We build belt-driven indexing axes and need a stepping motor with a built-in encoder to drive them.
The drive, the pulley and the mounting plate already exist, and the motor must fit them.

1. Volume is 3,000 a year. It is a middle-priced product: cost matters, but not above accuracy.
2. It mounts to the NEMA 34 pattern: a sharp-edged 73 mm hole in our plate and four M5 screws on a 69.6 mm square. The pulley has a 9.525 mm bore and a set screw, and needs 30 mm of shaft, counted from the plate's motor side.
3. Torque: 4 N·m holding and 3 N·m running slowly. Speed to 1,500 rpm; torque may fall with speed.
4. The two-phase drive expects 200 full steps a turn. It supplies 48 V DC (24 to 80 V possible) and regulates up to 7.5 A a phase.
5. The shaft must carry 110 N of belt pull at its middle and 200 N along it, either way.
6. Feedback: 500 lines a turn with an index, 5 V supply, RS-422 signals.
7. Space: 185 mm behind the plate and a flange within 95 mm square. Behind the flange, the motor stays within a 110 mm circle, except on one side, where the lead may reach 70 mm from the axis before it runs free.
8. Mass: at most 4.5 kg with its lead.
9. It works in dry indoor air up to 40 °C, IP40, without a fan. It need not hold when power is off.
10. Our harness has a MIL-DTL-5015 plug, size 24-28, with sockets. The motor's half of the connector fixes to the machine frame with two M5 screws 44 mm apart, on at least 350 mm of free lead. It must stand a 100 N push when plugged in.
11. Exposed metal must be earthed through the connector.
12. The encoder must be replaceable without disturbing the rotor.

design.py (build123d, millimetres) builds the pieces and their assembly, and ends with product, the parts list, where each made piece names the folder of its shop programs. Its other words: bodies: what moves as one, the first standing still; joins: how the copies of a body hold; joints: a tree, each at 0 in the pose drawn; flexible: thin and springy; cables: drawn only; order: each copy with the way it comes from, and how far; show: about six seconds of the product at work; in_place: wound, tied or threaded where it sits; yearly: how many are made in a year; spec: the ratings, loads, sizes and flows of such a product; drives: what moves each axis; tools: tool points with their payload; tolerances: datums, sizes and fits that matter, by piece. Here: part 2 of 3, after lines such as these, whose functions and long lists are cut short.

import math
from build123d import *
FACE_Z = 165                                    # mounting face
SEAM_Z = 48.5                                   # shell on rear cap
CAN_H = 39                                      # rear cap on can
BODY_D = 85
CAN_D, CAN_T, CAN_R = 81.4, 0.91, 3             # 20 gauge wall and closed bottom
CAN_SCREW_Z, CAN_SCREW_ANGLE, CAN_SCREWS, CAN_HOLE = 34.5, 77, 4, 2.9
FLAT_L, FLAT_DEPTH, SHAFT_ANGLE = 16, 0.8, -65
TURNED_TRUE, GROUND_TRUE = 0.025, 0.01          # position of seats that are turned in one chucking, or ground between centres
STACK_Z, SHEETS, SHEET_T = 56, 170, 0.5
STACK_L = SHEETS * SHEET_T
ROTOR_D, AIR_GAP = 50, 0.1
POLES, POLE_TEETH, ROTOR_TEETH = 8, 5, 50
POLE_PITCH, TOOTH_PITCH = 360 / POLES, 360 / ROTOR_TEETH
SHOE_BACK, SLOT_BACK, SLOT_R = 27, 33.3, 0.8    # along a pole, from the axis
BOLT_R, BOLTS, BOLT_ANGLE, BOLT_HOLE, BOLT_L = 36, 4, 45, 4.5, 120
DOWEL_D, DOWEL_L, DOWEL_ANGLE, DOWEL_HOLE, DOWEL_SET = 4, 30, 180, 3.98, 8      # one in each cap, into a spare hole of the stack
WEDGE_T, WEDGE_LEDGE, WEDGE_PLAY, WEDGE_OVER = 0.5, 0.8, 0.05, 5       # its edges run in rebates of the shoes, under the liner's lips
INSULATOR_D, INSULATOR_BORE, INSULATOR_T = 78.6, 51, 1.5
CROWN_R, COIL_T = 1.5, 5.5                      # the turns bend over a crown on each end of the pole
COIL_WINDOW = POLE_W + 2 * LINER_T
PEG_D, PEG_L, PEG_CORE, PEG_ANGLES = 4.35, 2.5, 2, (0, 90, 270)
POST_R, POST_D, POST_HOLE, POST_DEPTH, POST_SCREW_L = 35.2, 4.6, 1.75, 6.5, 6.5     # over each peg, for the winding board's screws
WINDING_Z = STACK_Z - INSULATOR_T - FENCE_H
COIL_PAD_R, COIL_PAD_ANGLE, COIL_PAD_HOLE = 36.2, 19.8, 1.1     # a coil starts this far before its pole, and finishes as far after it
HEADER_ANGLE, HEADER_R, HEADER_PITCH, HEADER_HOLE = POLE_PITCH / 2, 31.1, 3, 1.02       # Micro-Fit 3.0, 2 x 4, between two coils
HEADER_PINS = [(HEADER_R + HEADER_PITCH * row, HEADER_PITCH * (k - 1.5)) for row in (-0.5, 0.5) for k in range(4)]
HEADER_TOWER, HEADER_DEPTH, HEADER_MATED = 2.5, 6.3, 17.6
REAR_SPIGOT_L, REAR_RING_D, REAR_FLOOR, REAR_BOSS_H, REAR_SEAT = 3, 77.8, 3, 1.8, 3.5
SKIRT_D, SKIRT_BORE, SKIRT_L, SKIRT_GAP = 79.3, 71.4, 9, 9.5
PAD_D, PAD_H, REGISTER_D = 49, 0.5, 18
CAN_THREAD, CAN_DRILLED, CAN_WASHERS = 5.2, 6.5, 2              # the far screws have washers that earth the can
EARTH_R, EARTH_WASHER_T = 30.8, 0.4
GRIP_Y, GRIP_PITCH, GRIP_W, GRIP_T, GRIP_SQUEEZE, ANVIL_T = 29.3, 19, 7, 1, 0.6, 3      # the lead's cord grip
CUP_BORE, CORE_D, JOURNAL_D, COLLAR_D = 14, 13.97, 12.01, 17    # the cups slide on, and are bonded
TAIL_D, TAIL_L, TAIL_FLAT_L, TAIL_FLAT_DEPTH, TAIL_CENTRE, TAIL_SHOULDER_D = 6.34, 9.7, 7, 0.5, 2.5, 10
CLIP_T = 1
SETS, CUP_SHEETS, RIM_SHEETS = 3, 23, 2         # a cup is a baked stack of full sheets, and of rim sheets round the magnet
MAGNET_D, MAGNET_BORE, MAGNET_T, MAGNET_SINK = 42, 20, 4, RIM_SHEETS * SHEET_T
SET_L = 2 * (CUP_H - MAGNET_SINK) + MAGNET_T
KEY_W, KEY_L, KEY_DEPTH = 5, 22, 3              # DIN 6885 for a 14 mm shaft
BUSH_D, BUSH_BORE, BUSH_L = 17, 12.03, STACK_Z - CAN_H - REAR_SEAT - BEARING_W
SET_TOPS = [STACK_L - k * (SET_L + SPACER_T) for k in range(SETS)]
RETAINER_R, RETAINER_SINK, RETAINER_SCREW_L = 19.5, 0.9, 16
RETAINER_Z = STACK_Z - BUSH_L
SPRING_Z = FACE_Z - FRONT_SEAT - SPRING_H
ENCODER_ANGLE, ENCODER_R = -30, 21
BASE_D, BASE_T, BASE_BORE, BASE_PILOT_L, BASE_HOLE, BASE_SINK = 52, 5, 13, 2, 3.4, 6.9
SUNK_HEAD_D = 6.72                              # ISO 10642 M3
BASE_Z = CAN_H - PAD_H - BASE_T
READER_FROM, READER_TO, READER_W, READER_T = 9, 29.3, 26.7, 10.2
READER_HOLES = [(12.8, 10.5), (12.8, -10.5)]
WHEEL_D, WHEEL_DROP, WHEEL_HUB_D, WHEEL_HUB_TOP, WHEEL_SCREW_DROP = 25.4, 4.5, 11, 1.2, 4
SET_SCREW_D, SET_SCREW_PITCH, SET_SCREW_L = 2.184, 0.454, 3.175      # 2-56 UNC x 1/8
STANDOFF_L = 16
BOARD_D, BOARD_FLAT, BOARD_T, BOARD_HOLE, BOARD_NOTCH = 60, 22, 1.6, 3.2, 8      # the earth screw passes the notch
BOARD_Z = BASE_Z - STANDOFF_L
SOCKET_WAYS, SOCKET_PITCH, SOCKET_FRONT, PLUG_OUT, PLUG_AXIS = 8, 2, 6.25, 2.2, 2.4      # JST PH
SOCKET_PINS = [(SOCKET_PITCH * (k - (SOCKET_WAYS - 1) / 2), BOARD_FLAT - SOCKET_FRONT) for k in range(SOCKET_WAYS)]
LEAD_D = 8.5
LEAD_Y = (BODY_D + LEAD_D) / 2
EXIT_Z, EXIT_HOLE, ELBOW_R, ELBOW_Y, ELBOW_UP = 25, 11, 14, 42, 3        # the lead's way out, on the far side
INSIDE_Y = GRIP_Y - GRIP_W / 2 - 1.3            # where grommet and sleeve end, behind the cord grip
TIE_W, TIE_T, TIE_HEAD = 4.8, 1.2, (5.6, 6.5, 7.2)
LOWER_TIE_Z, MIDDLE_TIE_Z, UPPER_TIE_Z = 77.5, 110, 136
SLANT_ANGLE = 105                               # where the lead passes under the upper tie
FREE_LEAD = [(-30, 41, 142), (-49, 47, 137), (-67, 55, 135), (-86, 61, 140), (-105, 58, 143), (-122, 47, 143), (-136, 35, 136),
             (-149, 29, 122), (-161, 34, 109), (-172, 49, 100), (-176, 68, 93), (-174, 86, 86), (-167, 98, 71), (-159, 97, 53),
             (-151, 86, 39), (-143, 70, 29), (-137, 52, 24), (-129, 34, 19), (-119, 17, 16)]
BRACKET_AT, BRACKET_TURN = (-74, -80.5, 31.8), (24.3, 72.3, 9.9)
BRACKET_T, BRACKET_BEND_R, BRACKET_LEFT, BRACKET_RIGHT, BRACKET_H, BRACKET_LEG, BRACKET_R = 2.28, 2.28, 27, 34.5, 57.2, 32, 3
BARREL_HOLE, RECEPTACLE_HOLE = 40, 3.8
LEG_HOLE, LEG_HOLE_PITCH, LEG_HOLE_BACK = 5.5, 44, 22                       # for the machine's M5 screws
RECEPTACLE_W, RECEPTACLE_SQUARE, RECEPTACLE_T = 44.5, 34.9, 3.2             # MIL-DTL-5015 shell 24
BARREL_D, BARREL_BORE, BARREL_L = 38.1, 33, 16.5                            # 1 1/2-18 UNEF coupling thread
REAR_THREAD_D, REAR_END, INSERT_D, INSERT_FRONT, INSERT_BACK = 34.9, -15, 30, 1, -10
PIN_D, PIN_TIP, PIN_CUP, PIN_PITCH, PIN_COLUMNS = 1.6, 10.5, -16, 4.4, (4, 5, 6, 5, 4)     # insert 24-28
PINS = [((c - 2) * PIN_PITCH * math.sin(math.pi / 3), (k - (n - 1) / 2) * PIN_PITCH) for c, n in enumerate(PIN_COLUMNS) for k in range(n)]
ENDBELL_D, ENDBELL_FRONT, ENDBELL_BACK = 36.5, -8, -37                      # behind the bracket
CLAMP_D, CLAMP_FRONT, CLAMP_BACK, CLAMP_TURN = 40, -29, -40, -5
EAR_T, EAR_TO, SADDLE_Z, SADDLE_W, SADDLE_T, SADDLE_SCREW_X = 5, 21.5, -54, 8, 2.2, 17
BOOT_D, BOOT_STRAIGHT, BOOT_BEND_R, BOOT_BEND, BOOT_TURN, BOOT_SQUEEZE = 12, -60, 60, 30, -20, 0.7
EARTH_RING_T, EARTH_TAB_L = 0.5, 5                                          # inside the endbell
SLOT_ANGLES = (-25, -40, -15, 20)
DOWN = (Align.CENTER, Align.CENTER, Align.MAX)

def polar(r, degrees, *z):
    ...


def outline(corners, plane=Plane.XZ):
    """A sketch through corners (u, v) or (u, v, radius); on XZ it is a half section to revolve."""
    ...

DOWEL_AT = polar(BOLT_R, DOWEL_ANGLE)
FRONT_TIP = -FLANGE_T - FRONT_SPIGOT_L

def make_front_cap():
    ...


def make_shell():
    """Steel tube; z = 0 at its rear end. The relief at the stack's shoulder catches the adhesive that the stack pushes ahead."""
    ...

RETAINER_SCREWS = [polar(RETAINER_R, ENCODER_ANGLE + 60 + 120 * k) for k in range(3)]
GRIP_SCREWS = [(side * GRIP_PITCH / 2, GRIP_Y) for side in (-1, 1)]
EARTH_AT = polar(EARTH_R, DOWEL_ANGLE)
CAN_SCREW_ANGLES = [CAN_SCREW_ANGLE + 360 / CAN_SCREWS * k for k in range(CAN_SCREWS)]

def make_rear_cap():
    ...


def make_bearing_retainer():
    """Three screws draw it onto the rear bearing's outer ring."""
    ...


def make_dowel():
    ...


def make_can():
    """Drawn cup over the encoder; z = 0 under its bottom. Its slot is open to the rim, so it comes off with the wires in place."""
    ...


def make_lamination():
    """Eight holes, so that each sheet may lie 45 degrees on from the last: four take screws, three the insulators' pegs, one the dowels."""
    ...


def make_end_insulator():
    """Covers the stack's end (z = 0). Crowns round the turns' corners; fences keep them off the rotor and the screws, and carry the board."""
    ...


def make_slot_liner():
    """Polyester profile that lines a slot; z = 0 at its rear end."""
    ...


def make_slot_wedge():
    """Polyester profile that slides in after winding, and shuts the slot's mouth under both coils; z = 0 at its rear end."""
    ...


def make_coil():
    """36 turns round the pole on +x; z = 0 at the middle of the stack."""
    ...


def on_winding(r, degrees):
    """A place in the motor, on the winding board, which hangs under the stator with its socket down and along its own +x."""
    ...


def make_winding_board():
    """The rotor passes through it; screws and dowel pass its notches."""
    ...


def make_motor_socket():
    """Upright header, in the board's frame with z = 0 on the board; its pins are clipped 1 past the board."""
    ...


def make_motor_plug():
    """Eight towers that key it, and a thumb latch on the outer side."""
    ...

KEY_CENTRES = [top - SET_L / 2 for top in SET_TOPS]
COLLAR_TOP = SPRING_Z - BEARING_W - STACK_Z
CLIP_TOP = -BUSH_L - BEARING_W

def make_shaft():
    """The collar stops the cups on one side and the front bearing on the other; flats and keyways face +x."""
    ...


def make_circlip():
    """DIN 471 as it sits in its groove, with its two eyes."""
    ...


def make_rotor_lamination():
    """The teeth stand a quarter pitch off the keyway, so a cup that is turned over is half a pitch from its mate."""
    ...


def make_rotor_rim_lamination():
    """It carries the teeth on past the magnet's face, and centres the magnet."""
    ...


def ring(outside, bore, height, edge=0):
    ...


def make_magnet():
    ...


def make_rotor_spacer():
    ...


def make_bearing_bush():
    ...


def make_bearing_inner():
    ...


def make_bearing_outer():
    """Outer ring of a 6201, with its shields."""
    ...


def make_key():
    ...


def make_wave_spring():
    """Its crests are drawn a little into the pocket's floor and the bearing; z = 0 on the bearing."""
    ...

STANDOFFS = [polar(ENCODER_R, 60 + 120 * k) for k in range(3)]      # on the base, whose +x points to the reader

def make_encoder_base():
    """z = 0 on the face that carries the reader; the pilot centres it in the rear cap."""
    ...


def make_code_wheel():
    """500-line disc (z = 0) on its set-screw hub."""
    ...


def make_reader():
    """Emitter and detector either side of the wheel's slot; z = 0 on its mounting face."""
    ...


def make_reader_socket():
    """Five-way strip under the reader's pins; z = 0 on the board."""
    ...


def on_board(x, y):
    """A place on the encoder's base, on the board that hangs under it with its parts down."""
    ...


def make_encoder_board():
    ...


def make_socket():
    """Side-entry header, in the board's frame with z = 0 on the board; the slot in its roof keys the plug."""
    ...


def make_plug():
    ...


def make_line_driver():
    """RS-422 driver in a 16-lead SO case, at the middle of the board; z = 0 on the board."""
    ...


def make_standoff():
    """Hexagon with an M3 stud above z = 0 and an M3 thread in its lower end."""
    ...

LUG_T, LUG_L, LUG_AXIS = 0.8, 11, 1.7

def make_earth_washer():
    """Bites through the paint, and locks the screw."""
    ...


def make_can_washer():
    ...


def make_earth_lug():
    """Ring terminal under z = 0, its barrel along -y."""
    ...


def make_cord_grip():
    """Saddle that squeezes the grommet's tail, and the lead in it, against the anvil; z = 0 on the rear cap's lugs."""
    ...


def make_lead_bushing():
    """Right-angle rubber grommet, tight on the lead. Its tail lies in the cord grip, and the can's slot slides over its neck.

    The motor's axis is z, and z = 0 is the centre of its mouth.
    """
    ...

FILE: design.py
def cable_tie(head_angle, lead_angle, bulge_r, reach):
    """A tie drawn tight round the shell and the lead, its tail cut off at the head."""
    centre = reach - bulge_r
    leaves = math.degrees(math.acos((BODY_D / 2 - bulge_r) / centre))
    deep, long, wide = TIE_HEAD
    with BuildPart() as tie:
        with BuildSketch():
            for more, mode in ((TIE_T, Mode.ADD), (0, Mode.SUBTRACT)):
                body = [polar(BODY_D / 2 + more, lead_angle + a) for a in (leaves, 180, -leaves)]
                lead = [Vector(polar(centre, lead_angle)) + Vector(polar(bulge_r + more, lead_angle + a)) for a in (-leaves, 0, leaves)]
                with BuildLine():
                    ThreePointArc(*body)
                    Line(body[2], lead[0])
                    ThreePointArc(*lead)
                    Line(lead[2], body[0])
                make_face(mode=mode)
        extrude(amount=TIE_W / 2, both=True)
        face = Plane.YZ.rotated((0, 0, head_angle)).offset(BODY_D / 2)
        with BuildSketch(face):
            RectangleRounded(long, wide, 1)
        extrude(amount=deep, taper=3)
        # the pawl's window, beside the stub of the tail
        with BuildSketch(face.offset(deep)):
            with Locations((1.3, 0)):
                Rectangle(1.8, TIE_W)
        extrude(amount=-3, mode=Mode.SUBTRACT)
        with BuildSketch(face.offset(deep)):
            with Locations((-0.7, 0)):
                Rectangle(TIE_T, TIE_W)
        extrude(amount=0.5)
    return tie.part


def make_lower_tie():
    return cable_tie(-62, 90, LEAD_D / 2, LEAD_Y + LEAD_D / 2)


def make_middle_tie():
    return cable_tie(-156, 90, LEAD_D / 2, LEAD_Y + LEAD_D / 2)


def make_upper_tie():
    return cable_tie(-57, SLANT_ANGLE, 20, LEAD_Y + LEAD_D / 2)


def make_bracket():
    t, r = BRACKET_T, BRACKET_BEND_R
    with BuildPart() as bracket:
        extrude(outline([(-BRACKET_LEFT, 0), (BRACKET_RIGHT, 0, r + t), (BRACKET_RIGHT, -BRACKET_LEG), (BRACKET_RIGHT - t, -BRACKET_LEG),
                         (BRACKET_RIGHT - t, -t, r), (-BRACKET_LEFT, -t)]), amount=BRACKET_H / 2, both=True)
        fillet(bracket.edges().filter_by(Axis.Z).group_by(Axis.X)[0] + bracket.edges().filter_by(Axis.X).group_by(Axis.Z)[0], BRACKET_R)
        Hole(BARREL_HOLE / 2)
        with GridLocations(RECEPTACLE_SQUARE, RECEPTACLE_SQUARE, 2, 2):
            Hole(RECEPTACLE_HOLE / 2)
        with Locations((BRACKET_RIGHT, 0, -LEG_HOLE_BACK)), GridLocations(0, LEG_HOLE_PITCH, 1, 2):
            Cylinder(LEG_HOLE / 2, 3 * t, rotation=(0, 90, 0), mode=Mode.SUBTRACT)
    return bracket.part


def make_receptacle_shell():
    """Wall-mount shell; its flange lies behind the bracket."""
    out, bore, back = BARREL_D / 2, BARREL_BORE / 2, -BRACKET_T - RECEPTACLE_T
    with BuildPart() as shell:
        with BuildSketch(Plane.XY.offset(back)):
            RectangleRounded(RECEPTACLE_W, RECEPTACLE_W, 4)
            Circle(bore, mode=Mode.SUBTRACT)
            with GridLocations(RECEPTACLE_SQUARE, RECEPTACLE_SQUARE, 2, 2):
                Circle(3.7 / 2, mode=Mode.SUBTRACT)
        extrude(amount=RECEPTACLE_T)
        revolve(outline([(bore + 0.3, BARREL_L), (out - 1.3, BARREL_L), (out - 0.9, BARREL_L - 0.4), (out - 0.9, BARREL_L - 3), (out, BARREL_L - 3.9), (out, back),
                         (REAR_THREAD_D / 2, back), (REAR_THREAD_D / 2, REAR_END), (INSERT_D / 2, REAR_END), (INSERT_D / 2, 0), (bore, 0), (bore, BARREL_L - 0.3)]))
        with Locations((-bore - 0.2, 0, INSERT_FRONT)):     # key
            Box(1.8, 2.4, BARREL_L - 3, align=(Align.MIN, Align.CENTER, Align.MIN))
    return shell.part


def make_receptacle_insert():
    with BuildPart() as insert:
        revolve(outline([(0, INSERT_FRONT), (BARREL_BORE / 2, INSERT_FRONT), (BARREL_BORE / 2, 0), (INSERT_D / 2, 0), (INSERT_D / 2, INSERT_BACK), (0, INSERT_BACK)]))
        with Locations(*PINS):
            Hole(PIN_D / 2)
    return insert.part


def make_receptacle_pin():
    with BuildPart() as pin:
        revolve(outline([(0, PIN_TIP), (PIN_D / 2, PIN_TIP, 0.6), (PIN_D / 2, INSERT_BACK), (1.3, INSERT_BACK), (1.3, PIN_CUP),
                         (0.9, PIN_CUP), (0.9, PIN_CUP + 3), (0, PIN_CUP + 3)]))
    return pin.part


def make_earth_ring():
    """Clamped between shell and endbell; the earth pin's jumper is soldered to its tab."""
    with BuildPart() as washer:
        with Locations((0, 0, REAR_END - EARTH_RING_T)):
            add(ring(REAR_THREAD_D - 1.7, INSERT_D - 1, EARTH_RING_T))
        with Locations((0, 0.5 - INSERT_D / 2, REAR_END)):
            Box(3, EARTH_RING_T, EARTH_TAB_L, align=DOWN)
    return washer.part


def make_endbell():
    seat = REAR_END - EARTH_RING_T
    with BuildPart() as endbell:
        revolve(outline([(REAR_THREAD_D / 2, ENDBELL_FRONT), (BARREL_D / 2, ENDBELL_FRONT), (BARREL_D / 2, REAR_END - 3), (ENDBELL_D / 2, REAR_END - 4),
                         (ENDBELL_D / 2, ENDBELL_BACK), (INSERT_D / 2 + 1, ENDBELL_BACK), (INSERT_D / 2 + 0.5, seat), (REAR_THREAD_D / 2, seat)]))
    return endbell.part


def make_clamp_nut():
    """Screws onto the endbell; its two ears carry the saddles."""
    out = CLAMP_D / 2
    with BuildPart() as nut:
        revolve(outline([(ENDBELL_D / 2, CLAMP_FRONT), (out - 0.6, CLAMP_FRONT), (out, CLAMP_FRONT - 0.6), (out, CLAMP_BACK, 1), (BOOT_D / 2 + 2, CLAMP_BACK),
                         (BOOT_D / 2 + 2, ENDBELL_BACK - 1.5), (INSERT_D / 2 + 1, ENDBELL_BACK - 1.5), (INSERT_D / 2 + 1, ENDBELL_BACK), (ENDBELL_D / 2, ENDBELL_BACK)]))
        back, inner = SADDLE_Z - SADDLE_W / 2, SADDLE_SCREW_X - 4.5
        for side in (1, -1):
            extrude(outline([(side * inner, CLAMP_BACK), (side * (out - 1.5), CLAMP_BACK), (side * EAR_TO, SADDLE_Z + SADDLE_W / 2), (side * EAR_TO, back, 3),
                             (side * inner, back, 1)]), amount=EAR_T / 2, both=True)
        with Locations((0, 0, SADDLE_Z)), GridLocations(2 * SADDLE_SCREW_X, 0, 2, 1):
            Cylinder(4.3 / 2, EAR_T, rotation=(90, 0, 0), mode=Mode.SUBTRACT)
    return nut.part


def make_saddle():
    """Lies on the ears (+y) and arches over the boot; clearance hole at +x, M4 thread at -x."""
    with BuildPart() as saddle:
        with BuildSketch():
            Rectangle(2 * EAR_TO, EAR_T + 2 * SADDLE_T)
            Circle(BOOT_D / 2 + SADDLE_T)
            Circle(BOOT_D / 2 - BOOT_SQUEEZE, mode=Mode.SUBTRACT)
            with Locations((0, EAR_T / 2)):
                Rectangle(3 * EAR_TO, BOOT_D * 2, align=(Align.CENTER, Align.MAX), mode=Mode.SUBTRACT)
        extrude(amount=SADDLE_W / 2, both=True)
        ends = saddle.edges().filter_by(Axis.Y).group_by(Axis.X)
        fillet(ends[0] + ends[-1], 3)
        for x, d in ((SADDLE_SCREW_X, 4.3), (-SADDLE_SCREW_X, 4)):
            with Locations((x, 0, 0)):
                Cylinder(d / 2, 2 * BOOT_D, rotation=(90, 0, 0), mode=Mode.SUBTRACT)
    return saddle.part


def boot_way(degrees):
    """A point on the boot's bend, as (y, z)."""
    return (BOOT_BEND_R * (1 - math.cos(math.radians(degrees))), BOOT_STRAIGHT - BOOT_BEND_R * math.sin(math.radians(degrees)))


def make_boot():
    """Telescoped rubber bushings round the lead; the flange lies inside the clamp's nut."""
    start = Plane.XY.offset(ENDBELL_BACK - 1.5)
    with BuildPart() as boot:
        with BuildSketch(start):
            Circle(INSERT_D / 2)
        extrude(amount=1.5)
        for d, degrees, mode in ((BOOT_D, BOOT_BEND - 7, Mode.ADD), (BOOT_D - 1.8, BOOT_BEND, Mode.ADD), (LEAD_D, BOOT_BEND + 1, Mode.SUBTRACT)):
            with BuildLine(Plane.YZ) as way:
                Line((0, ENDBELL_BACK), boot_way(0))
                ThreePointArc(boot_way(0), boot_way(degrees / 2), boot_way(degrees))
            with BuildSketch(Plane.XY.offset(ENDBELL_BACK)):
                Circle(d / 2)
            sweep(path=way.line, mode=mode)
    return boot.part


# ======== Screws and nuts
def screw(d, length, head, key=0, slot=0):
    """head: its half section from the axis at the top down to the shank; key: hexagon socket; slot: for a blade."""
    top = head[0][1]
    with BuildPart() as part:
        revolve(outline([*head, (d / 2, 0.12 * d - length), (0.38 * d, -length), (0, -length)]))
        with BuildSketch(Plane.XY.offset(top)):
            if key:
                RegularPolygon(key / 2, 6, major_radius=False)
            else:
                Rectangle(3 * d, slot)
        extrude(amount=-(0.45 if key else 0.3) * d, mode=Mode.SUBTRACT)
    return part.part


def cap_screw(d, length, head_d, key):
    return screw(d, length, [(0, d), (head_d / 2 - d / 10, d), (head_d / 2, 0.9 * d), (head_d / 2, 0), (d / 2, 0)], key)


def button_screw(d, length, head_d, head_h, key):
    return screw(d, length, [(0, head_h), (0.45 * d, head_h), (head_d / 2, 0.45 * head_h, head_h / 2), (head_d / 2, 0), (d / 2, 0)], key)


def make_through_screw():
    return cap_screw(4, BOLT_L, 7, 3)


def make_reader_screw():
    return cap_screw(2.5, 14, 4.5, 2)


def make_can_screw():
    return button_screw(2.5, 5, 4.7, 1.4, 1.5)


def make_board_screw():
    return button_screw(3, 6, 5.7, 1.65, 2)


def sunk_screw(length):
    return screw(3, length, [(0, 0), (SUNK_HEAD_D / 2, 0), (1.5, 1.5 - SUNK_HEAD_D / 2)], 2)


def make_base_screw():
    return sunk_screw(10)


def make_retainer_screw():
    return sunk_screw(RETAINER_SCREW_L)


def make_winding_screw():
    with BuildPart() as part:
        revolve(outline([(0, 1.83), (1.4, 1.83), (2.1, 1.06), (2.1, 0), (1.1, 0), (1.1, 1.76 - POST_SCREW_L), (0.2, -POST_SCREW_L), (0, -POST_SCREW_L)]))
        with BuildSketch(Plane.XY.offset(1.83)):        # cross recess
            Rectangle(2, 0.5)
            Rectangle(0.5, 2)
        extrude(amount=-1, mode=Mode.SUBTRACT)
    return part.part


def make_set_screw():
    return screw(SET_SCREW_D, SET_SCREW_L, [(0, 0), (SET_SCREW_D / 2, 0)], 0.89)


def make_receptacle_screw():
    return screw(3.5, 10, [(0, 2.1), (3.5, 2.1, 1.4), (3.5, 0), (1.75, 0)], slot=1)


def make_saddle_screw():
    return screw(4, 19, [(0, 3.3), (3.4, 3.3, 1.6), (3.4, 0), (2, 0)], slot=1.1)


def make_receptacle_nut():
    with BuildPart() as nut:
        with BuildSketch():
            RegularPolygon(6 / 2, 6, major_radius=False)
            Circle(3.5 / 2, mode=Mode.SUBTRACT)
        extrude(amount=2.8)
    return nut.part


# ======== Places
def up(z, degrees=0):
    return Pos(0, 0, z) * Rot(0, 0, degrees)


OVER = Rot(180, 0, 0)
ROTOR = up(STACK_Z, SHAFT_ANGLE)
CUPS = [ROTOR * place for top in SET_TOPS for place in (up(top) * OVER, up(top - SET_L))]       # z = 0 on a cup's back
BASE = up(BASE_Z, ENCODER_ANGLE)
BOARD = up(BOARD_Z) * Rot(0, 180, 0)
WHEEL = up(BASE_Z - WHEEL_DROP, SHAFT_ANGLE)
WINDING = up(WINDING_Z, HEADER_ANGLE) * OVER
EARTH = Pos(*EARTH_AT, CAN_H - SKIRT_L - EARTH_WASHER_T) * Rot(0, 0, DOWEL_ANGLE - 25)
BRACKET = Pos(*BRACKET_AT) * Rot(0, 0, BRACKET_TURN[0]) * Rot(BRACKET_TURN[1], 0, 0) * Rot(0, 0, BRACKET_TURN[2])
CLAMP = BRACKET * Rot(0, 0, CLAMP_TURN)
SADDLES = [CLAMP * up(SADDLE_Z, a) for a in (0, 180)]
BOOT = BRACKET * Rot(0, 0, BOOT_TURN)
CORNERS = [BRACKET * Pos(x * RECEPTACLE_SQUARE / 2, y * RECEPTACLE_SQUARE / 2) for x, y in ((-1, 1), (1, 1), (1, -1), (-1, -1))]
BEARING_HEIGHTS = (COLLAR_TOP, CLIP_TOP)
CAN_SEATS = [up(CAN_SCREW_Z, a) * Pos(CAN_D / 2, 0, 0) * Rot(0, 90, 0) for a in CAN_SCREW_ANGLES]
DOWEL_HEIGHTS = (FACE_Z + FRONT_TIP + DOWEL_SET - DOWEL_L, CAN_H + REAR_FLOOR + REAR_BOSS_H - DOWEL_SET)

if __name__ == "__main__":
    lamination, insulator, liner, wedge, coil = make_lamination(), make_end_insulator(), make_slot_liner(), make_slot_wedge(), make_coil()
    cup_sheet, rim_sheet = make_rotor_lamination(), make_rotor_rim_lamination()
    magnet, spacer, key, dowel = make_magnet(), make_rotor_spacer(), make_key(), make_dowel()
    inner, outer, standoff, pin, saddle = make_bearing_inner(), make_bearing_outer(), make_standoff(), make_receptacle_pin(), make_saddle()
    through_screw, can_screw, can_washer, base_screw = make_through_screw(), make_can_screw(), make_can_washer(), make_base_screw()
    reader_screw, board_screw, saddle_screw = make_reader_screw(), make_board_screw(), make_saddle_screw()
    retainer_screw, winding_screw = make_retainer_screw(), make_winding_screw()
    receptacle_screw, receptacle_nut = make_receptacle_screw(), make_receptacle_nut()
    assembly = Compound(children=[
        up(SEAM_Z) * make_shell(),  # Shell-1
        up(FACE_Z) * make_front_cap(),  # Front cap-1
        up(CAN_H) * make_rear_cap(),  # Rear cap-1
        *[Pos(*DOWEL_AT, z) * dowel for z in DOWEL_HEIGHTS],  # Dowel
        *[up(CAN_H) * place * OVER * through_screw for place in PolarLocations(BOLT_R, BOLTS, BOLT_ANGLE)],  # Through screw
        up(0) * make_can(),  # Can-1
        *[place * can_washer for place in CAN_SEATS[:CAN_WASHERS]],  # Can washer
        *[place * up(EARTH_WASHER_T if k < CAN_WASHERS else 0) * can_screw for k, place in enumerate(CAN_SEATS)],  # Can screw
        *[up(STACK_Z + k * SHEET_T) * lamination for k in range(SHEETS)],  # Stator lamination
        up(STACK_Z + STACK_L) * insulator,  # End insulator-1
        up(STACK_Z) * OVER * insulator,  # End insulator-2
        *[up(STACK_Z - INSULATOR_T, POLE_PITCH * k) * liner for k in range(POLES)],  # Slot liner
        *[up(STACK_Z - WEDGE_OVER, POLE_PITCH * k) * wedge for k in range(POLES)],  # Slot wedge
        *[up(STACK_Z + STACK_L / 2, POLE_PITCH * k) * coil for k in range(POLES)],  # Coil
        WINDING * make_winding_board(),  # Winding board-1
        *[WINDING * Pos(*on_winding(POST_R, a), BOARD_T) * winding_screw for a in PEG_ANGLES],  # Winding board screw
        WINDING * up(BOARD_T) * make_motor_socket(),  # Motor socket-1
        WINDING * up(BOARD_T) * make_motor_plug(),  # Motor plug-1
        ROTOR * make_shaft(),  # Shaft-1
        *[cup * up(k * SHEET_T) * cup_sheet for cup in CUPS for k in range(CUP_SHEETS)],  # Rotor lamination
        *[cup * up((CUP_SHEETS + k) * SHEET_T) * rim_sheet for cup in CUPS for k in range(RIM_SHEETS)],  # Rotor rim lamination
        *[ROTOR * up(z - MAGNET_T / 2) * magnet for z in KEY_CENTRES],  # Rotor magnet
        *[ROTOR * Pos(CUP_BORE / 2 - KEY_DEPTH, 0, z) * key for z in KEY_CENTRES],  # Key
        *[ROTOR * up(top) * spacer for top in SET_TOPS[1:]],  # Rotor spacer
        ROTOR * up(-BUSH_L) * make_bearing_bush(),  # Bearing bush-1
        *[ROTOR * up(z) * inner for z in BEARING_HEIGHTS],  # Bearing inner ring
        *[ROTOR * up(z) * outer for z in BEARING_HEIGHTS],  # Bearing outer ring
        ROTOR * up(CLIP_TOP - CLIP_T) * make_circlip(),  # Circlip-1
        up(RETAINER_Z) * make_bearing_retainer(),  # Bearing retainer-1
        *[Pos(*at, CAN_H - PAD_H + RETAINER_SINK) * OVER * retainer_screw for at in RETAINER_SCREWS],  # Retainer screw
        up(SPRING_Z) * make_wave_spring(),  # Wave spring-1
        BASE * make_encoder_base(),  # Encoder base-1
        *[BASE * up((BASE_SINK - SUNK_HEAD_D) / 2) * place * OVER * base_screw for place in PolarLocations(ENCODER_R, 3)],  # Base screw
        WHEEL * make_code_wheel(),  # Code wheel-1
        WHEEL * Pos(TAIL_D / 2 - TAIL_FLAT_DEPTH + SET_SCREW_L, 0, -WHEEL_SCREW_DROP) * Rot(0, 90, 0) * make_set_screw(),  # Set screw-1
        BASE * make_reader(),  # Encoder reader-1
        *[BASE * Pos(*p, -READER_T) * OVER * reader_screw for p in READER_HOLES],  # Reader screw
        *[BASE * Pos(*p) * standoff for p in STANDOFFS],  # Standoff
        BOARD * make_encoder_board(),  # Encoder board-1
        *[BOARD * Pos(*on_board(*p), BOARD_T) * board_screw for p in STANDOFFS],  # Board screw
        BASE * up(-STANDOFF_L) * make_reader_socket(),  # Reader socket-1
        BOARD * up(BOARD_T) * make_line_driver(),  # Line driver-1
        BOARD * up(BOARD_T) * make_socket(),  # Encoder socket-1
        BOARD * up(BOARD_T) * make_plug(),  # Encoder plug-1
        EARTH * make_earth_washer(),  # Earth washer-1
        EARTH * make_earth_lug(),  # Earth lug-1
        EARTH * up(-LUG_T) * OVER * board_screw,  # Earth screw-1
        up(EXIT_Z) * make_lead_bushing(),  # Lead bushing-1
        Pos(0, GRIP_Y, CAN_H - SKIRT_L) * make_cord_grip(),  # Cord grip-1
        *[Pos(*at, CAN_H - SKIRT_L - GRIP_T) * OVER * board_screw for at in GRIP_SCREWS],  # Grip screw
        up(LOWER_TIE_Z) * make_lower_tie(),  # Lower cable tie-1
        up(MIDDLE_TIE_Z) * make_middle_tie(),  # Middle cable tie-1
        up(UPPER_TIE_Z) * make_upper_tie(),  # Upper cable tie-1
        BRACKET * make_bracket(),  # Bracket-1
        BRACKET * make_receptacle_shell(),  # Receptacle shell-1
        BRACKET * make_receptacle_insert(),  # Receptacle insert-1
        *[BRACKET * Pos(*p) * pin for p in PINS],  # Receptacle pin
        BRACKET * make_earth_ring(),  # Earth ring-1
        BRACKET * make_endbell(),  # Endbell-1
        CLAMP * make_clamp_nut(),  # Cable clamp-1
        *[place * saddle for place in SADDLES],  # Saddle
        *[place * Pos(SADDLE_SCREW_X, EAR_T / 2 + SADDLE_T, 0) * Rot(-90, 0, 0) * saddle_screw for place in SADDLES],  # Saddle screw
        BOOT * make_boot(),  # Cable boot-1
        *[place * Rot(0, 0, a) * receptacle_screw for place, a in zip(CORNERS, SLOT_ANGLES)],  # Receptacle screw
        *[place * up(-BRACKET_T - RECEPTACLE_T, 15) * OVER * receptacle_nut for place in CORNERS],  # Receptacle nut
    ])


# ======== Wiring, inside the motor and the endbell
def spot(place, x, y, z):
    return tuple((place * Pos(x, y, z)).position)


def heading(place, x, y, z):
    return tuple(Vector(spot(place, x, y, z)) - place.position)


def cable(d, finish, way):
    """way: points, or (point, direction); a point alone is passed in line with its neighbours."""
    points = [Vector(w[0] if len(w) == 2 else w) for w in way]
    through = []
    for k, w in enumerate(way):
        along = Vector(w[1]) if len(w) == 2 else (points[k] - points[k - 1]).normalized() + (points[k + 1] - points[k]).normalized()
        through.append(["frame", [round(v, 2) for v in points[k]], [round(v, 3) for v in along.normalized()]])
    return {"d": d, "finish": finish, "through": through}


POWER_D, SIGNAL_D, SCREENED_D, WINDING_WIRE_D = 1.5, 0.8, 4.4, 0.8      # 20 AWG in ETFE, 28 AWG cores, their screened cable, enamelled wire
RISE, FALL, OUTWARD = (0, 0, 1), (0, 0, -1), (0, 1, 0)
# Places (u, v) across the sleeve: the screened cable lies to one side, and the nine heavy wires round it in two rows.
SCREENED_U = -1.5
POWER_PLACES = [(SCREENED_U + u, v) for r, angles in ((2.95, (-45, -15, 15, 45, 74, -74)), (4.15, (-30, 0, 30))) for a in angles for u, v in [polar(r, a)]]
EARTH_PLACE = POWER_PLACES.pop(5)
CORE_PLACES = [polar(1.2, 45 * k) for k in range(SOCKET_WAYS)]


def into_sleeve(u, v):
    return [((u, INSIDE_Y, EXIT_Z - v), OUTWARD), ((u, GRIP_Y, EXIT_Z - v), OUTWARD)]


def coil_end(pole, side):
    """The start (side -1) or the finish (+1) of a coil, round the fence's end and through its pad."""
    place, (x, y) = up(0, POLE_PITCH * pole), polar(COIL_PAD_R, side * COIL_PAD_ANGLE)
    return cable(WINDING_WIRE_D, "copper", [(spot(place, SLOT_BACK - 2, side * (COIL_WINDOW + WINDING_WIRE_D + 2 * COIL_T) / 2, STACK_Z - INSULATOR_T), FALL),
                                            (spot(place, x, y, WINDING_Z + 0.5), FALL), (spot(place, x, y, WINDING_Z - BOARD_T - 0.5), FALL)])


def motor_wire(way_number, u, v, colour):
    """From the motor's plug, over the encoder board and outside its standoff, into the sleeve."""
    x, y, z = spot(WINDING, *HEADER_PINS[way_number - 1], BOARD_T + HEADER_MATED)
    drop, away, bend = 5 if way_number <= 4 else 6.6, polar(1, 135, 0), 7.5 - u
    return cable(POWER_D, colour + " plastic", [((x, y, z), FALL), ((x + 5 * away[0], y + 5 * away[1], z - drop), away),
                                                ((u + bend, INSIDE_Y - bend, EXIT_Z - v), (-1, 0, 0)), *into_sleeve(u, v)])


def signal_wire(way_number, u, v, colour):
    """From the encoder's plug in a slack loop round the board's edge, into the screened cable."""
    loop = [((-11, 31.5 - u, 14 - v), (-1, 0, 0.15)), ((-18 + u, 25, 20 - v), (0, -1, 0.55)), ((-9, 17.5 + u, EXIT_Z - 0.5 - v), (1, 0, 0.1))]
    return cable(SIGNAL_D, colour + " plastic", [((SOCKET_PINS[way_number - 1][0], BOARD_FLAT + PLUG_OUT, BOARD_Z - BOARD_T - PLUG_AXIS), OUTWARD), *loop,
                                                 *into_sleeve(SCREENED_U - u, v)])


def tail(d, finish, pin_number, u, v):
    """The same wire's other end, from the sleeve to its solder cup."""
    return cable(d, finish, [(spot(BRACKET, -u, -v, ENDBELL_BACK + 2), FRONT), (spot(BRACKET, *PINS[pin_number], PIN_CUP - 1), FRONT),
                             (spot(BRACKET, *PINS[pin_number], PIN_CUP + 3), FRONT)])


FRONT, BACK = heading(BRACKET, 0, 0, 1), heading(BRACKET, 0, 0, -1)

# The four half windings: the pole of the first coil (the second lies opposite), and the socket's ways at start and finish.
HALF_WINDINGS = [(1, 6, 3), (2, 2, 4), (3, 1, 8), (4, 5, 7)]
# way of the motor's plug, colour, pin of the receptacle
MOTOR_WIRES = [(1, "yellow", 8), (2, "orange", 3), (3, "brown", 1), (4, "grey", 0), (5, "black", 4), (6, "red", 7), (7, "white", 2), (8, "blue", 5)]
# way of the encoder's plug (+5 V, 0 V, /B, B, A, /A, /index, index), colour, pin of the receptacle
SIGNAL_WIRES = [(1, "red", 21), (2, "black", 20), (3, "white", 15), (4, "grey", 16), (5, "green", 18), (6, "yellow", 19), (7, "blue", 23), (8, "brown", 22)]
EARTH_PIN, SCREEN_PIN = 9, 17

EARTH_WIRE = cable(POWER_D, "green plastic", [(spot(EARTH, 0, 3 - LUG_L, -LUG_AXIS), heading(EARTH, 0, -1, 0)), (spot(EARTH, 0, -LUG_L - 1, -LUG_AXIS), heading(EARTH, 0, -1, 0)),
                                              ((-17, 17.5, EXIT_Z + 3.3), (1, 0, 0)), ((EARTH_PLACE[0] - 7, 17.5, EXIT_Z + 3.3), (1, 0, 0)), *into_sleeve(*EARTH_PLACE)])
EARTH_JUMPER = cable(POWER_D, "green plastic", [(spot(BRACKET, *PINS[EARTH_PIN], PIN_CUP + 1), BACK),
                                                (spot(BRACKET, 0, 1.5 - INSERT_D / 2, REAR_END - EARTH_TAB_L + 0.5), heading(BRACKET, 0, -0.6, -1))])
SCREENED_ENDS = [cable(SCREENED_D, "grey plastic", [((SCREENED_U, INSIDE_Y - 1, EXIT_Z), OUTWARD), ((SCREENED_U, ELBOW_Y, EXIT_Z), OUTWARD)]),
                 cable(SCREENED_D, "grey plastic", [(spot(BRACKET, -SCREENED_U, 0, z), FRONT) for z in (BOOT_STRAIGHT, ENDBELL_BACK + 3)])]
LEAD = cable(LEAD_D, "black plastic", [
    ((0, INSIDE_Y, EXIT_Z), OUTWARD), ((0, ELBOW_Y, EXIT_Z), OUTWARD), (tuple(Vector(0, ELBOW_Y, EXIT_Z + ELBOW_R) + Vector(0, *polar(ELBOW_R, -45))), (0, 1, 1)),
    *[((0, ELBOW_Y + ELBOW_R, EXIT_Z + ELBOW_R + z), RISE) for z in (0, ELBOW_UP)], ((0, LEAD_Y, LOWER_TIE_Z - TIE_W / 2), RISE),
    ((0, LEAD_Y, MIDDLE_TIE_Z + TIE_W / 2), RISE), (polar(LEAD_Y, SLANT_ANGLE, UPPER_TIE_Z), (-0.76, -0.24, 0.6)), *FREE_LEAD,
    *[(spot(BOOT, 0, *boot_way(a)), heading(BOOT, 0, -math.sin(math.radians(a)), math.cos(math.radians(a)))) for a in (BOOT_BEND, BOOT_BEND / 2, 0)],
    (spot(BOOT, 0, 0, ENDBELL_BACK), heading(BOOT, 0, 0, 1))])


def copies(name, count, first=1):
    return [f"{name}-{k}" for k in range(first, first + count)]


def put(names, way, travel):
    return {"put": [names] if isinstance(names, str) else names, "from": [round(v, 4) for v in way], "travel": travel}


def thread(d, pitch, start, end, male=False):
    return {"male": male, "d": d, "pitch": pitch, "from": list(start), "to": list(end)}


SHEET_NAMES = copies("Stator lamination", SHEETS)
CUP_NAMES = [copies("Rotor lamination", CUP_SHEETS, k * CUP_SHEETS + 1) + copies("Rotor rim lamination", RIM_SHEETS, k * RIM_SHEETS + 1) for k in range(2 * SETS)]
KEY_SIDE = polar(1, SHAFT_ANGLE, 0)
RECEPTACLE = "MIL-DTL-5015 wall receptacle MS3100A24-28P, 24 pins of 13 A"
CABLE_CLAMP = "cable clamp MS3057-16A"
BEARING = {"bought": "BEARING 6201", "order_as": "6201-2Z/C3"}      # clearance C3, for the press fit on a warm stainless shaft
SEAT_LIMITS, SPIGOT_LIMITS = [-0.01, 0.006], [0, 0.022]      # 32 H6; the spigots are 0.022 tight to 0.022 loose in their H6 registers
GROUND_TEETH = {"at": polar(ROTOR_D / 2, TOOTH_PITCH * 3 / 4, SHEET_T / 2), "size": "h5", "position": GROUND_TRUE}
OLIVE, TIE = "#6b6a48 paint", {"bought": "cable tie 4.8 x 370", "material": "PA6", "finish": "black plastic", "grams": 2}

product = {
    "name": "NEMA 34 hybrid stepper motor with encoder",
    "yearly": 3000,
    "pieces": {
        "Front cap": {"folder": "front_cap", "material": "aluminium A380", "finish": "aluminium"},
        "Shell": {"folder": "shell", "material": "mild steel S235", "finish": "black paint", "inside": "steel"},
        "Rear cap": {"folder": "rear_cap", "material": "aluminium A380", "finish": "black paint"},
        "Can": {"folder": "can", "material": "steel DC01", "finish": "black paint"},
        "Stator lamination": {"folder": "stator_lamination", "material": "electrical steel M400-50A", "finish": "steel"},
        "End insulator": {"folder": "end_insulator", "material": "PA6-GF30 V0", "finish": "white plastic"},
        "Slot liner": {"folder": "slot_liner", "material": "PET", "finish": "white plastic"},
        "Slot wedge": {"folder": "slot_wedge", "material": "PET", "finish": "white plastic"},
        "Winding board": {"folder": "winding_board", "material": "FR4", "finish": "green plastic"},
        "Shaft": {"folder": "shaft", "material": "stainless steel 303", "finish": "stainless steel"},      # cold-drawn bar, not magnetic
        "Rotor lamination": {"folder": "rotor_lamination", "material": "electrical steel M400-50A", "finish": "steel"},
        "Rotor rim lamination": {"folder": "rotor_rim_lamination", "material": "electrical steel M400-50A", "finish": "steel"},
        "Rotor spacer": {"folder": "rotor_spacer", "material": "aluminium 5052-H32", "finish": "aluminium"},
        "Bearing bush": {"folder": "bearing_bush", "material": "brass C360", "finish": "brass"},
        "Bearing retainer": {"folder": "bearing_retainer", "material": "mild steel S235", "finish": "zinc steel"},
        "Encoder base": {"folder": "encoder_base", "material": "aluminium 6061-T6", "finish": "aluminium"},
        "Encoder board": {"folder": "encoder_board", "material": "FR4", "finish": "green plastic"},
        "Bracket": {"folder": "bracket", "material": "mild steel S235", "finish": "#cfcdc2 paint"},
        "Coil": {"bought": "enamelled copper winding wire 0.8 mm, class F, 36 turns, 3.2 A", "material": "copper", "finish": "copper", "grams": 34},
        "Rotor magnet": {"bought": "NdFeB ring magnet N35SH 42 x 20 x 4, magnetised axially", "material": "NdFeB", "finish": "nickel", "grams": 32},
        "Key": {"bought": "parallel key DIN 6885 A 5 x 5 x 22", "material": "stainless steel 316", "finish": "stainless steel", "grams": 4},
        "Bearing inner ring": BEARING,
        "Bearing outer ring": BEARING,
        "Wave spring": {"bought": "bearing preload wave spring SSB-0126 for a 32 mm bore, free height 3.81 mm, 89 N at 1.98 mm", "material": "spring steel", "finish": "steel",
                        "grams": 1, "flexible": True},
        "Circlip": {"bought": "circlip DIN 471 12 x 1", "material": "spring steel", "finish": "blackened steel", "grams": 0.5, "flexible": True},
        "Dowel": {"bought": f"ISO2338 {DOWEL_D}x{DOWEL_L}"},
        "Through screw": {"bought": "long socket cap screw M4 x 120, class 8.8, thread lock", "material": "steel", "finish": "zinc steel", "grams": 13,
                          "threads": [thread(4, 0.7, (0, 0, 20 - BOLT_L), (0, 0, -BOLT_L), True)]},
        # screws and standoffs that clamp metal to metal take medium thread lock; those in plastic go in dry
        "Can screw": {"bought": "ISO7380 M2.5x5", "finish": "blackened steel"},
        "Base screw": {"bought": "ISO10642 M3x10"},
        "Retainer screw": {"bought": f"ISO10642 M3x{RETAINER_SCREW_L}"},      # 0.5 N m
        "Winding board screw": {"bought": f"TAPPING 2.2x{POST_SCREW_L}"},
        "Grip screw": {"bought": "ISO7380 M3x6"},
        "Reader screw": {"bought": "ISO4762 M2.5x14"},
        "Board screw": {"bought": "ISO7380 M3x6"},
        "Earth screw": {"bought": "ISO7380 M3x6"},
        "Set screw": {"bought": "socket set screw 2-56 UNC x 1/8, thread lock", "material": "steel", "finish": "blackened steel", "grams": 0.1,
                      "threads": [thread(SET_SCREW_D, SET_SCREW_PITCH, (0, 0, 0), (0, 0, -SET_SCREW_L), True)]},
        "Code wheel": {"bought": "code wheel with hub HEDS-5140, 500 lines and index, bore 6.35", "material": "aluminium", "finish": "aluminium", "grams": 2,
                       "threads": [thread(SET_SCREW_D, SET_SCREW_PITCH, (WHEEL_HUB_D / 2, 0, -WHEEL_SCREW_DROP), (TAIL_D / 2, 0, -WHEEL_SCREW_DROP))]},
        "Encoder reader": {"bought": "optical encoder module HEDS-9140, 5 V 57 mA", "material": "PC", "finish": "black plastic", "grams": 5},
        "Standoff": {"bought": "hexagon spacer M3 x 16, male and female", "material": "brass", "finish": "nickel", "grams": 3.4,
                     "threads": [thread(3, 0.5, (0, 0, 0), (0, 0, 4.5), True), thread(3, 0.5, (0, 0, -STANDOFF_L), (0, 0, 7 - STANDOFF_L))]},
        "Reader socket": {"bought": "socket strip 1 x 5, pitch 2.54, 5 high", "material": "PA6", "finish": "black plastic", "grams": 0.3},
        "Line driver": {"bought": "RS-422 line driver AM26C31QD, 4 channels, 5 V, SO-16, to 125 C", "material": "FR4", "finish": "black plastic", "grams": 0.15},
        "Encoder socket": {"bought": "JST S8B-PH-K header, 8 ways of 2 A, to 105 C", "material": "PA6", "finish": "white plastic", "grams": 0.5},
        "Encoder plug": {"bought": "JST PHR-8 plug, 8 ways of 2 A, to 105 C", "material": "PA6", "finish": "white plastic", "grams": 0.5},
        "Motor socket": {"bought": "Molex Micro-Fit 43045-0812 header, 8 ways of 5 A, to 105 C", "material": "LCP", "finish": "black plastic", "grams": 1.5},
        "Motor plug": {"bought": "Molex Micro-Fit 43025-0800 latching plug, 8 ways of 5 A, to 105 C", "material": "PBT", "finish": "black plastic", "grams": 1.5},
        "Can washer": {"bought": "serrated lock washer DIN 6798 A 2.7", "material": "spring steel", "finish": "zinc steel", "grams": 0.05},
        "Earth ring": {"bought": "earthing washer with solder tab for MIL-DTL-5015 shell 24", "material": "brass", "finish": "tin", "grams": 1},
        "Earth washer": {"bought": "serrated lock washer DIN 6798 A 3.2", "material": "spring steel", "finish": "zinc steel", "grams": 0.06},
        "Earth lug": {"bought": "crimp ring terminal M3, 20 AWG", "material": "copper", "finish": "tin", "grams": 0.5},
        "Cord grip": {"bought": "cord grip saddle for 10 to 11 mm, holes 19 apart", "material": "steel", "finish": "zinc steel", "grams": 2},
        "Lead bushing": {"bought": "right-angle cable grommet with a clamping tail, for an 11 mm slot", "material": "rubber NBR", "finish": "black rubber", "grams": 3},
        "Lower cable tie": TIE,
        "Middle cable tie": TIE,
        "Upper cable tie": TIE,
        "Receptacle shell": {"bought": RECEPTACLE, "material": "aluminium", "finish": OLIVE, "grams": 27,
                             "threads": [thread(REAR_THREAD_D, 1.411, (0, 0, REAR_END), (0, 0, ENDBELL_FRONT + 1), True)]},
        "Receptacle insert": {"bought": RECEPTACLE, "material": "rubber CR", "finish": "#141c2c plastic", "grams": 10},
        "Receptacle pin": {"bought": RECEPTACLE, "material": "brass", "finish": "silver", "grams": 0.5},
        "Endbell": {"bought": "straight endbell for MS3100A shell 24", "material": "aluminium", "finish": OLIVE, "grams": 19,
                    "threads": [thread(REAR_THREAD_D, 1.411, (0, 0, ENDBELL_FRONT), (0, 0, REAR_END)), thread(ENDBELL_D, 1.411, (0, 0, ENDBELL_BACK), (0, 0, CLAMP_FRONT + 2), True)]},
        "Cable clamp": {"bought": CABLE_CLAMP, "material": "aluminium", "finish": OLIVE, "grams": 14,
                        "threads": [thread(ENDBELL_D, 1.411, (0, 0, CLAMP_FRONT), (0, 0, ENDBELL_BACK))]},
        "Saddle": {"bought": "saddle of " + CABLE_CLAMP, "material": "steel", "finish": OLIVE, "grams": 6,
                   "threads": [thread(4, 0.7, (-SADDLE_SCREW_X, EAR_T / 2, 0), (-SADDLE_SCREW_X, EAR_T / 2 + SADDLE_T, 0))]},
        "Saddle screw": {"bought": "slotted fillister screw M4 x 19 of " + CABLE_CLAMP, "material": "steel", "finish": OLIVE, "grams": 2.5,
                         "threads": [thread(4, 0.7, (0, 0, 0), (0, 0, -19), True)]},
        "Cable boot": {"bought": "telescoping cable bushing MS3420", "material": "rubber CR", "finish": "black rubber", "grams": 5},
        "Receptacle screw": {"bought": "slotted pan head screw DIN 85 M3.5 x 10", "material": "steel", "finish": "zinc steel", "grams": 1.2,
                             "threads": [thread(3.5, 0.6, (0, 0, 0), (0, 0, -10), True)]},
        "Receptacle nut": {"bought": "hexagon nut DIN 934 M3.5", "material": "steel", "finish": "zinc steel", "grams": 0.5,
                           "threads": [thread(3.5, 0.6, (0, 0, 0), (0, 0, 2.8))]},
    },
    "bodies": {
        "frame": ["Shell-1"],
        "rotor": ["Shaft-1", *[name for cup in CUP_NAMES for name in cup], *copies("Rotor magnet", SETS), *copies("Key", SETS), *copies("Rotor spacer", SETS - 1),
                  "Bearing bush-1", *copies("Bearing inner ring", 2), "Circlip-1", "Code wheel-1", "Set screw-1"],
    },
    "joins": [
        # the sheets are baked together by their bonding varnish
        *[[a, b, "glue"] for stack in (SHEET_NAMES, *CUP_NAMES) for a, b in zip(stack, stack[1:])],
        # the stack is bonded into the shell over its whole length
        *[[name, "Shell-1", "glue"] for name in SHEET_NAMES[::20]],
        # varnish is trickled into the winding, and leaves the stack's outside bare
        ["End insulator-1", SHEET_NAMES[-1], "glue"], ["End insulator-2", SHEET_NAMES[0], "glue"],
        *[[name, end, "glue"] for name in copies("Coil", POLES) for end in copies("End insulator", 2)],
        *[[name, coil, "glue"] for piece in ("Slot liner", "Slot wedge") for name, coil in zip(copies(piece, POLES), copies("Coil", POLES))],
        *[[name, "Shaft-1", "press"] for name in copies("Key", SETS) + copies("Bearing inner ring", 2)],
        # heat-cured epoxy for 150 C joins the rotor's pack on all its faces, and fills the keyways
        # the cups are bonded to the shaft over their whole length
        *[[name, "Shaft-1", "glue"] for cup in CUP_NAMES for name in cup[2:CUP_SHEETS:5]],
        *[[f"Rotor magnet-{k // 2 + 1}", cup[CUP_SHEETS - 1], "glue"] for k, cup in enumerate(CUP_NAMES)],
        *[[f"Rotor spacer-{k // 2 + 1}", cup[0], "glue"] for k, cup in enumerate(CUP_NAMES[1:-1])],
        ["Circlip-1", "Shaft-1", "snap"], ["Dowel-1", "Front cap-1", "press"], ["Dowel-2", "Rear cap-1", "press"],
        ["Line driver-1", "Encoder board-1", "solder"], ["Encoder socket-1", "Encoder board-1", "solder"], ["Reader socket-1", "Encoder board-1", "solder"], ["Motor socket-1", "Winding board-1", "solder"],
        # the plugs hold by their contact springs, the harness's two by a friction lock or a latch too, and come off by hand
        ["Encoder plug-1", "Encoder socket-1", "press"], ["Encoder reader-1", "Reader socket-1", "press"], ["Motor plug-1", "Motor socket-1", "press"],
        ["Cord grip-1", "Lead bushing-1", "clamp"],
        *[[f"{name} cable tie-1", "Shell-1", "tie"] for name in ("Lower", "Middle", "Upper")],
        *[[name, "Cable boot-1", "clamp"] for name in copies("Saddle", 2)],
    ],
    "joints": [{"name": "shaft", "type": "hinge", "on": "frame", "moves": "rotor", "at": [0, 0, FACE_Z], "axis": [0, 0, 1]}],
    # 200 full steps a turn; 3 N m running slowly, 4 N m holding, about 1 N m at 1,500 rpm
    "drives": [{"joint": "shaft", "by": ["Coil-1", CUP_NAMES[2][CUP_SHEETS // 2]], "rated": 3, "peak": 4, "speed": 9000, "brake": False}],
    # Supply, from the drive in the machine's cabinet; the machine's stop circuit cuts that drive's power.
    # Motor: 24 to 80 V DC, chopped to 6.4 A a phase; its two halves of 0.54 ohm lie in parallel, 3.2 A each, 22 W in all, on 20 AWG wires and 13 A pins.
    #   All eight coils are wound the same way. The winding board joins each coil's finish to the start of the opposite one, so opposite poles are alike.
    #   Halves, start to finish: coils 5 + 1 (black, white), 3 + 7 (orange, grey), 2 + 6 (red, brown), 4 + 8 (yellow, blue), on 5 A contacts.
    #   The drive takes A+ on black and grey, A- on white and orange, B+ on red and blue, B- on brown and yellow: poles 1 and 5 are north when 3 and 7 are south.
    #   All three magnets have their north pole toward the flange.
    # Encoder: 5 V, 0.2 A; supply, A, B and index are the four twisted pairs of one foil-screened 28 AWG cable, RS-422 to the drive's counter.
    #   The board's line driver makes the signal pairs; the reader's three 2.7 kohm pull-ups and the driver's 0.1 uF capacitor are chips beside it.
    #   The screen's drain wire has its own pin, and is earthed at the drive only. At rated current in 40 C the air in the can reaches 80 C.
    # Earth: green wire from its own screw on the rear cap to its pin, and from there to the receptacle's shell and the bracket's bare back.
    #   Serrated washers earth the can. There is no brake and no fan.
    "cables": [
        LEAD,
        *SCREENED_ENDS,
        EARTH_WIRE,
        EARTH_JUMPER,
        *[coil_end(pole, side) for pole in range(POLES) for side in (-1, 1)],
        *[motor_wire(way, *place, colour) for (way, colour, _), place in zip(MOTOR_WIRES, POWER_PLACES)],
        *[signal_wire(way, *place, colour) for (way, colour, _), place in zip(SIGNAL_WIRES, CORE_PLACES)],
        tail(POWER_D, "green plastic", EARTH_PIN, *EARTH_PLACE),
        tail(SIGNAL_D, "tin", SCREEN_PIN, SCREENED_U, 0),
        *[tail(POWER_D, colour + " plastic", pin, *place) for (_, colour, pin), place in zip(MOTOR_WIRES, POWER_PLACES)],
        *[tail(SIGNAL_D, colour + " plastic", pin, SCREENED_U - u, v) for (_, colour, pin), (u, v) in zip(SIGNAL_WIRES, CORE_PLACES)],
    ],
    "order": [
        {"group": "winding board", "steps": [{"put": ["Winding board-1"]}, put("Motor socket-1", FALL, 10)]},
        {"group": "stator", "steps": [
            {"put": SHEET_NAMES[:1]},
            *[put(name, RISE, 5) for name in SHEET_NAMES[1:]],
            put(copies("Slot liner", POLES), RISE, 95),
            put("End insulator-1", RISE, 15),
            put("End insulator-2", FALL, 15),
            {"put": copies("Coil", POLES), "in_place": "wound"},
            put(copies("Slot wedge", POLES), RISE, 105),
            # the sixteen coil ends are soldered into the board; then the winding is varnished and baked, with the socket capped
            put("@winding board", FALL, 10),
            put(copies("Winding board screw", len(PEG_ANGLES)), FALL, 10)]},
        {"group": "front cap", "steps": [{"put": ["Front cap-1"]}, put("Dowel-1", FALL, 15)]},
        {"group": "rear cap", "steps": [{"put": ["Rear cap-1"]}, put("Dowel-2", RISE, 20)]},
        # each cup is stacked to height on a keyed mandrel, with pins in its tooth gaps, and baked
        *[{"group": f"cup {k + 1}", "steps": [{"put": cup[:1]}, *[put(name, heading(place, 0, 0, 1), 5) for name in cup[1:]]]}
          for k, (cup, place) in enumerate(zip(CUP_NAMES, CUPS))],
        {"group": "rotor", "steps": [
            {"put": ["Shaft-1"]},
            # the cups are matched so that the pack is within 0.3 of its length
            # the pack slides up to the collar, unmagnetised; while it cures, three combs in the tooth gaps centre each cup and hold it within 0.03 degree
            *[step for k in range(1, SETS + 1) for step in (
                *([put(f"Rotor spacer-{k - 1}", FALL, 130)] if k > 1 else []), put(f"Key-{k}", KEY_SIDE, 10),
                put(f"@cup {2 * k - 1}", FALL, 130), put(f"Rotor magnet-{k}", FALL, 130), put(f"@cup {2 * k}", FALL, 130))],
            # the teeth of all six cups are now ground in one pass, between the shaft's centres, and the rotor is washed
            put(["Bearing inner ring-1", "Bearing outer ring-1"], RISE, 50),
            put("Bearing bush-1", FALL, 45),
            put("Bearing retainer-1", FALL, 45),
            put(["Bearing inner ring-2", "Bearing outer ring-2"], FALL, 40),
            put("Circlip-1", FALL, 30),
            put("@rear cap", FALL, 70),
            put(copies("Retainer screw", 3), FALL, 25)]},
        {"group": "board", "steps": [{"put": ["Encoder board-1"]}, put("Line driver-1", FALL, 10), put("Encoder socket-1", FALL, 10), put("Reader socket-1", RISE, 10)]},
        {"put": ["Shell-1"]},
        # the adhesive is spread in the seat, past the rear register; once it has cured, the bore is ground true to the two registers and washed
        put("@stator", FALL, 110),
        put("@front cap", RISE, 35),
        put("Wave spring-1", FALL, 120),
        # the rotor, still unmagnetised, goes in by its rear cap, on a centre that reaches through the shaft's hole
        put("@rotor", FALL, 160),
        # the screws draw both spigots home; the closed motor is then magnetised in a solenoid
        put(copies("Through screw", BOLTS), FALL, 130),
        put("Encoder base-1", FALL, 25),
        put(copies("Base screw", 3), FALL, 15),
        put("Code wheel-1", FALL, 15),
        put("Set screw-1", KEY_SIDE, 10),
        {"put": ["Encoder reader-1"], "path": [list(polar(WHEEL_D / 2 - READER_FROM + 0.2, ENCODER_ANGLE, 0)), [0, 0, -20]]},
        put(copies("Reader screw", 2), FALL, 20),
        put(copies("Standoff", 3), FALL, 20),
        put("@board", FALL, 10),
        put(copies("Board screw", 3), FALL, 10),
        # the finished harness is laid in, clamped and plugged
        put("Lead bushing-1", FALL, 40),
        put("Cord grip-1", FALL, 25),
        put(copies("Grip screw", 2), FALL, 25),
        put("Earth washer-1", FALL, 20),
        put("Earth lug-1", FALL, 8),
        put("Earth screw-1", FALL, 20),
        {"put": ["Motor plug-1"], "path": [[0, 0, -HEADER_DEPTH - 0.5], list(polar(20, HEADER_ANGLE, 0))]},
        put("Encoder plug-1", OUTWARD, 8),
        put("Can-1", FALL, 45),
        *[put(name, polar(1, a, 0), 10) for piece, count in (("Can washer", CAN_WASHERS), ("Can screw", CAN_SCREWS)) for name, a in zip(copies(piece, count), CAN_SCREW_ANGLES)],
        {"put": ["Receptacle shell-1", "Receptacle insert-1", *copies("Receptacle pin", len(PINS))], "from": list(FRONT), "travel": 20},
        put("Bracket-1", FRONT, 55),
        put(copies("Receptacle screw", 4), FRONT, 15),
        put(copies("Receptacle nut", 4), BACK, 15),
        # grommet, boot, clamp, endbell and earth ring are threaded on the harness before its ends are made, and then slid home
        put("Earth ring-1", BACK, 10),
        put("Endbell-1", BACK, 15),
        {"put": ["Cable boot-1"], "in_place": "threaded"},
        put("Cable clamp-1", BACK, 20),
        *[put(name, heading(place, 0, 1, 0), 10) for name, place in zip(copies("Saddle", 2), SADDLES)],
        *[put(name, heading(place, 0, 1, 0), 22) for name, place in zip(copies("Saddle screw", 2), SADDLES)],
        {"put": ["Lower cable tie-1", "Middle cable tie-1", "Upper cable tie-1"], "in_place": "tied"},
    ],
    "show": [{"move": {"shaft": 90}, "seconds": 0.6}, {"move": {"shaft": 180}, "seconds": 0.6}, {"move": {"shaft": 270}, "seconds": 0.6},
             {"move": {"shaft": 360}, "seconds": 0.6}, {"move": {"shaft": 1080}, "seconds": 2, "steady": True}, {"move": {"shaft": 0}, "seconds": 2}],
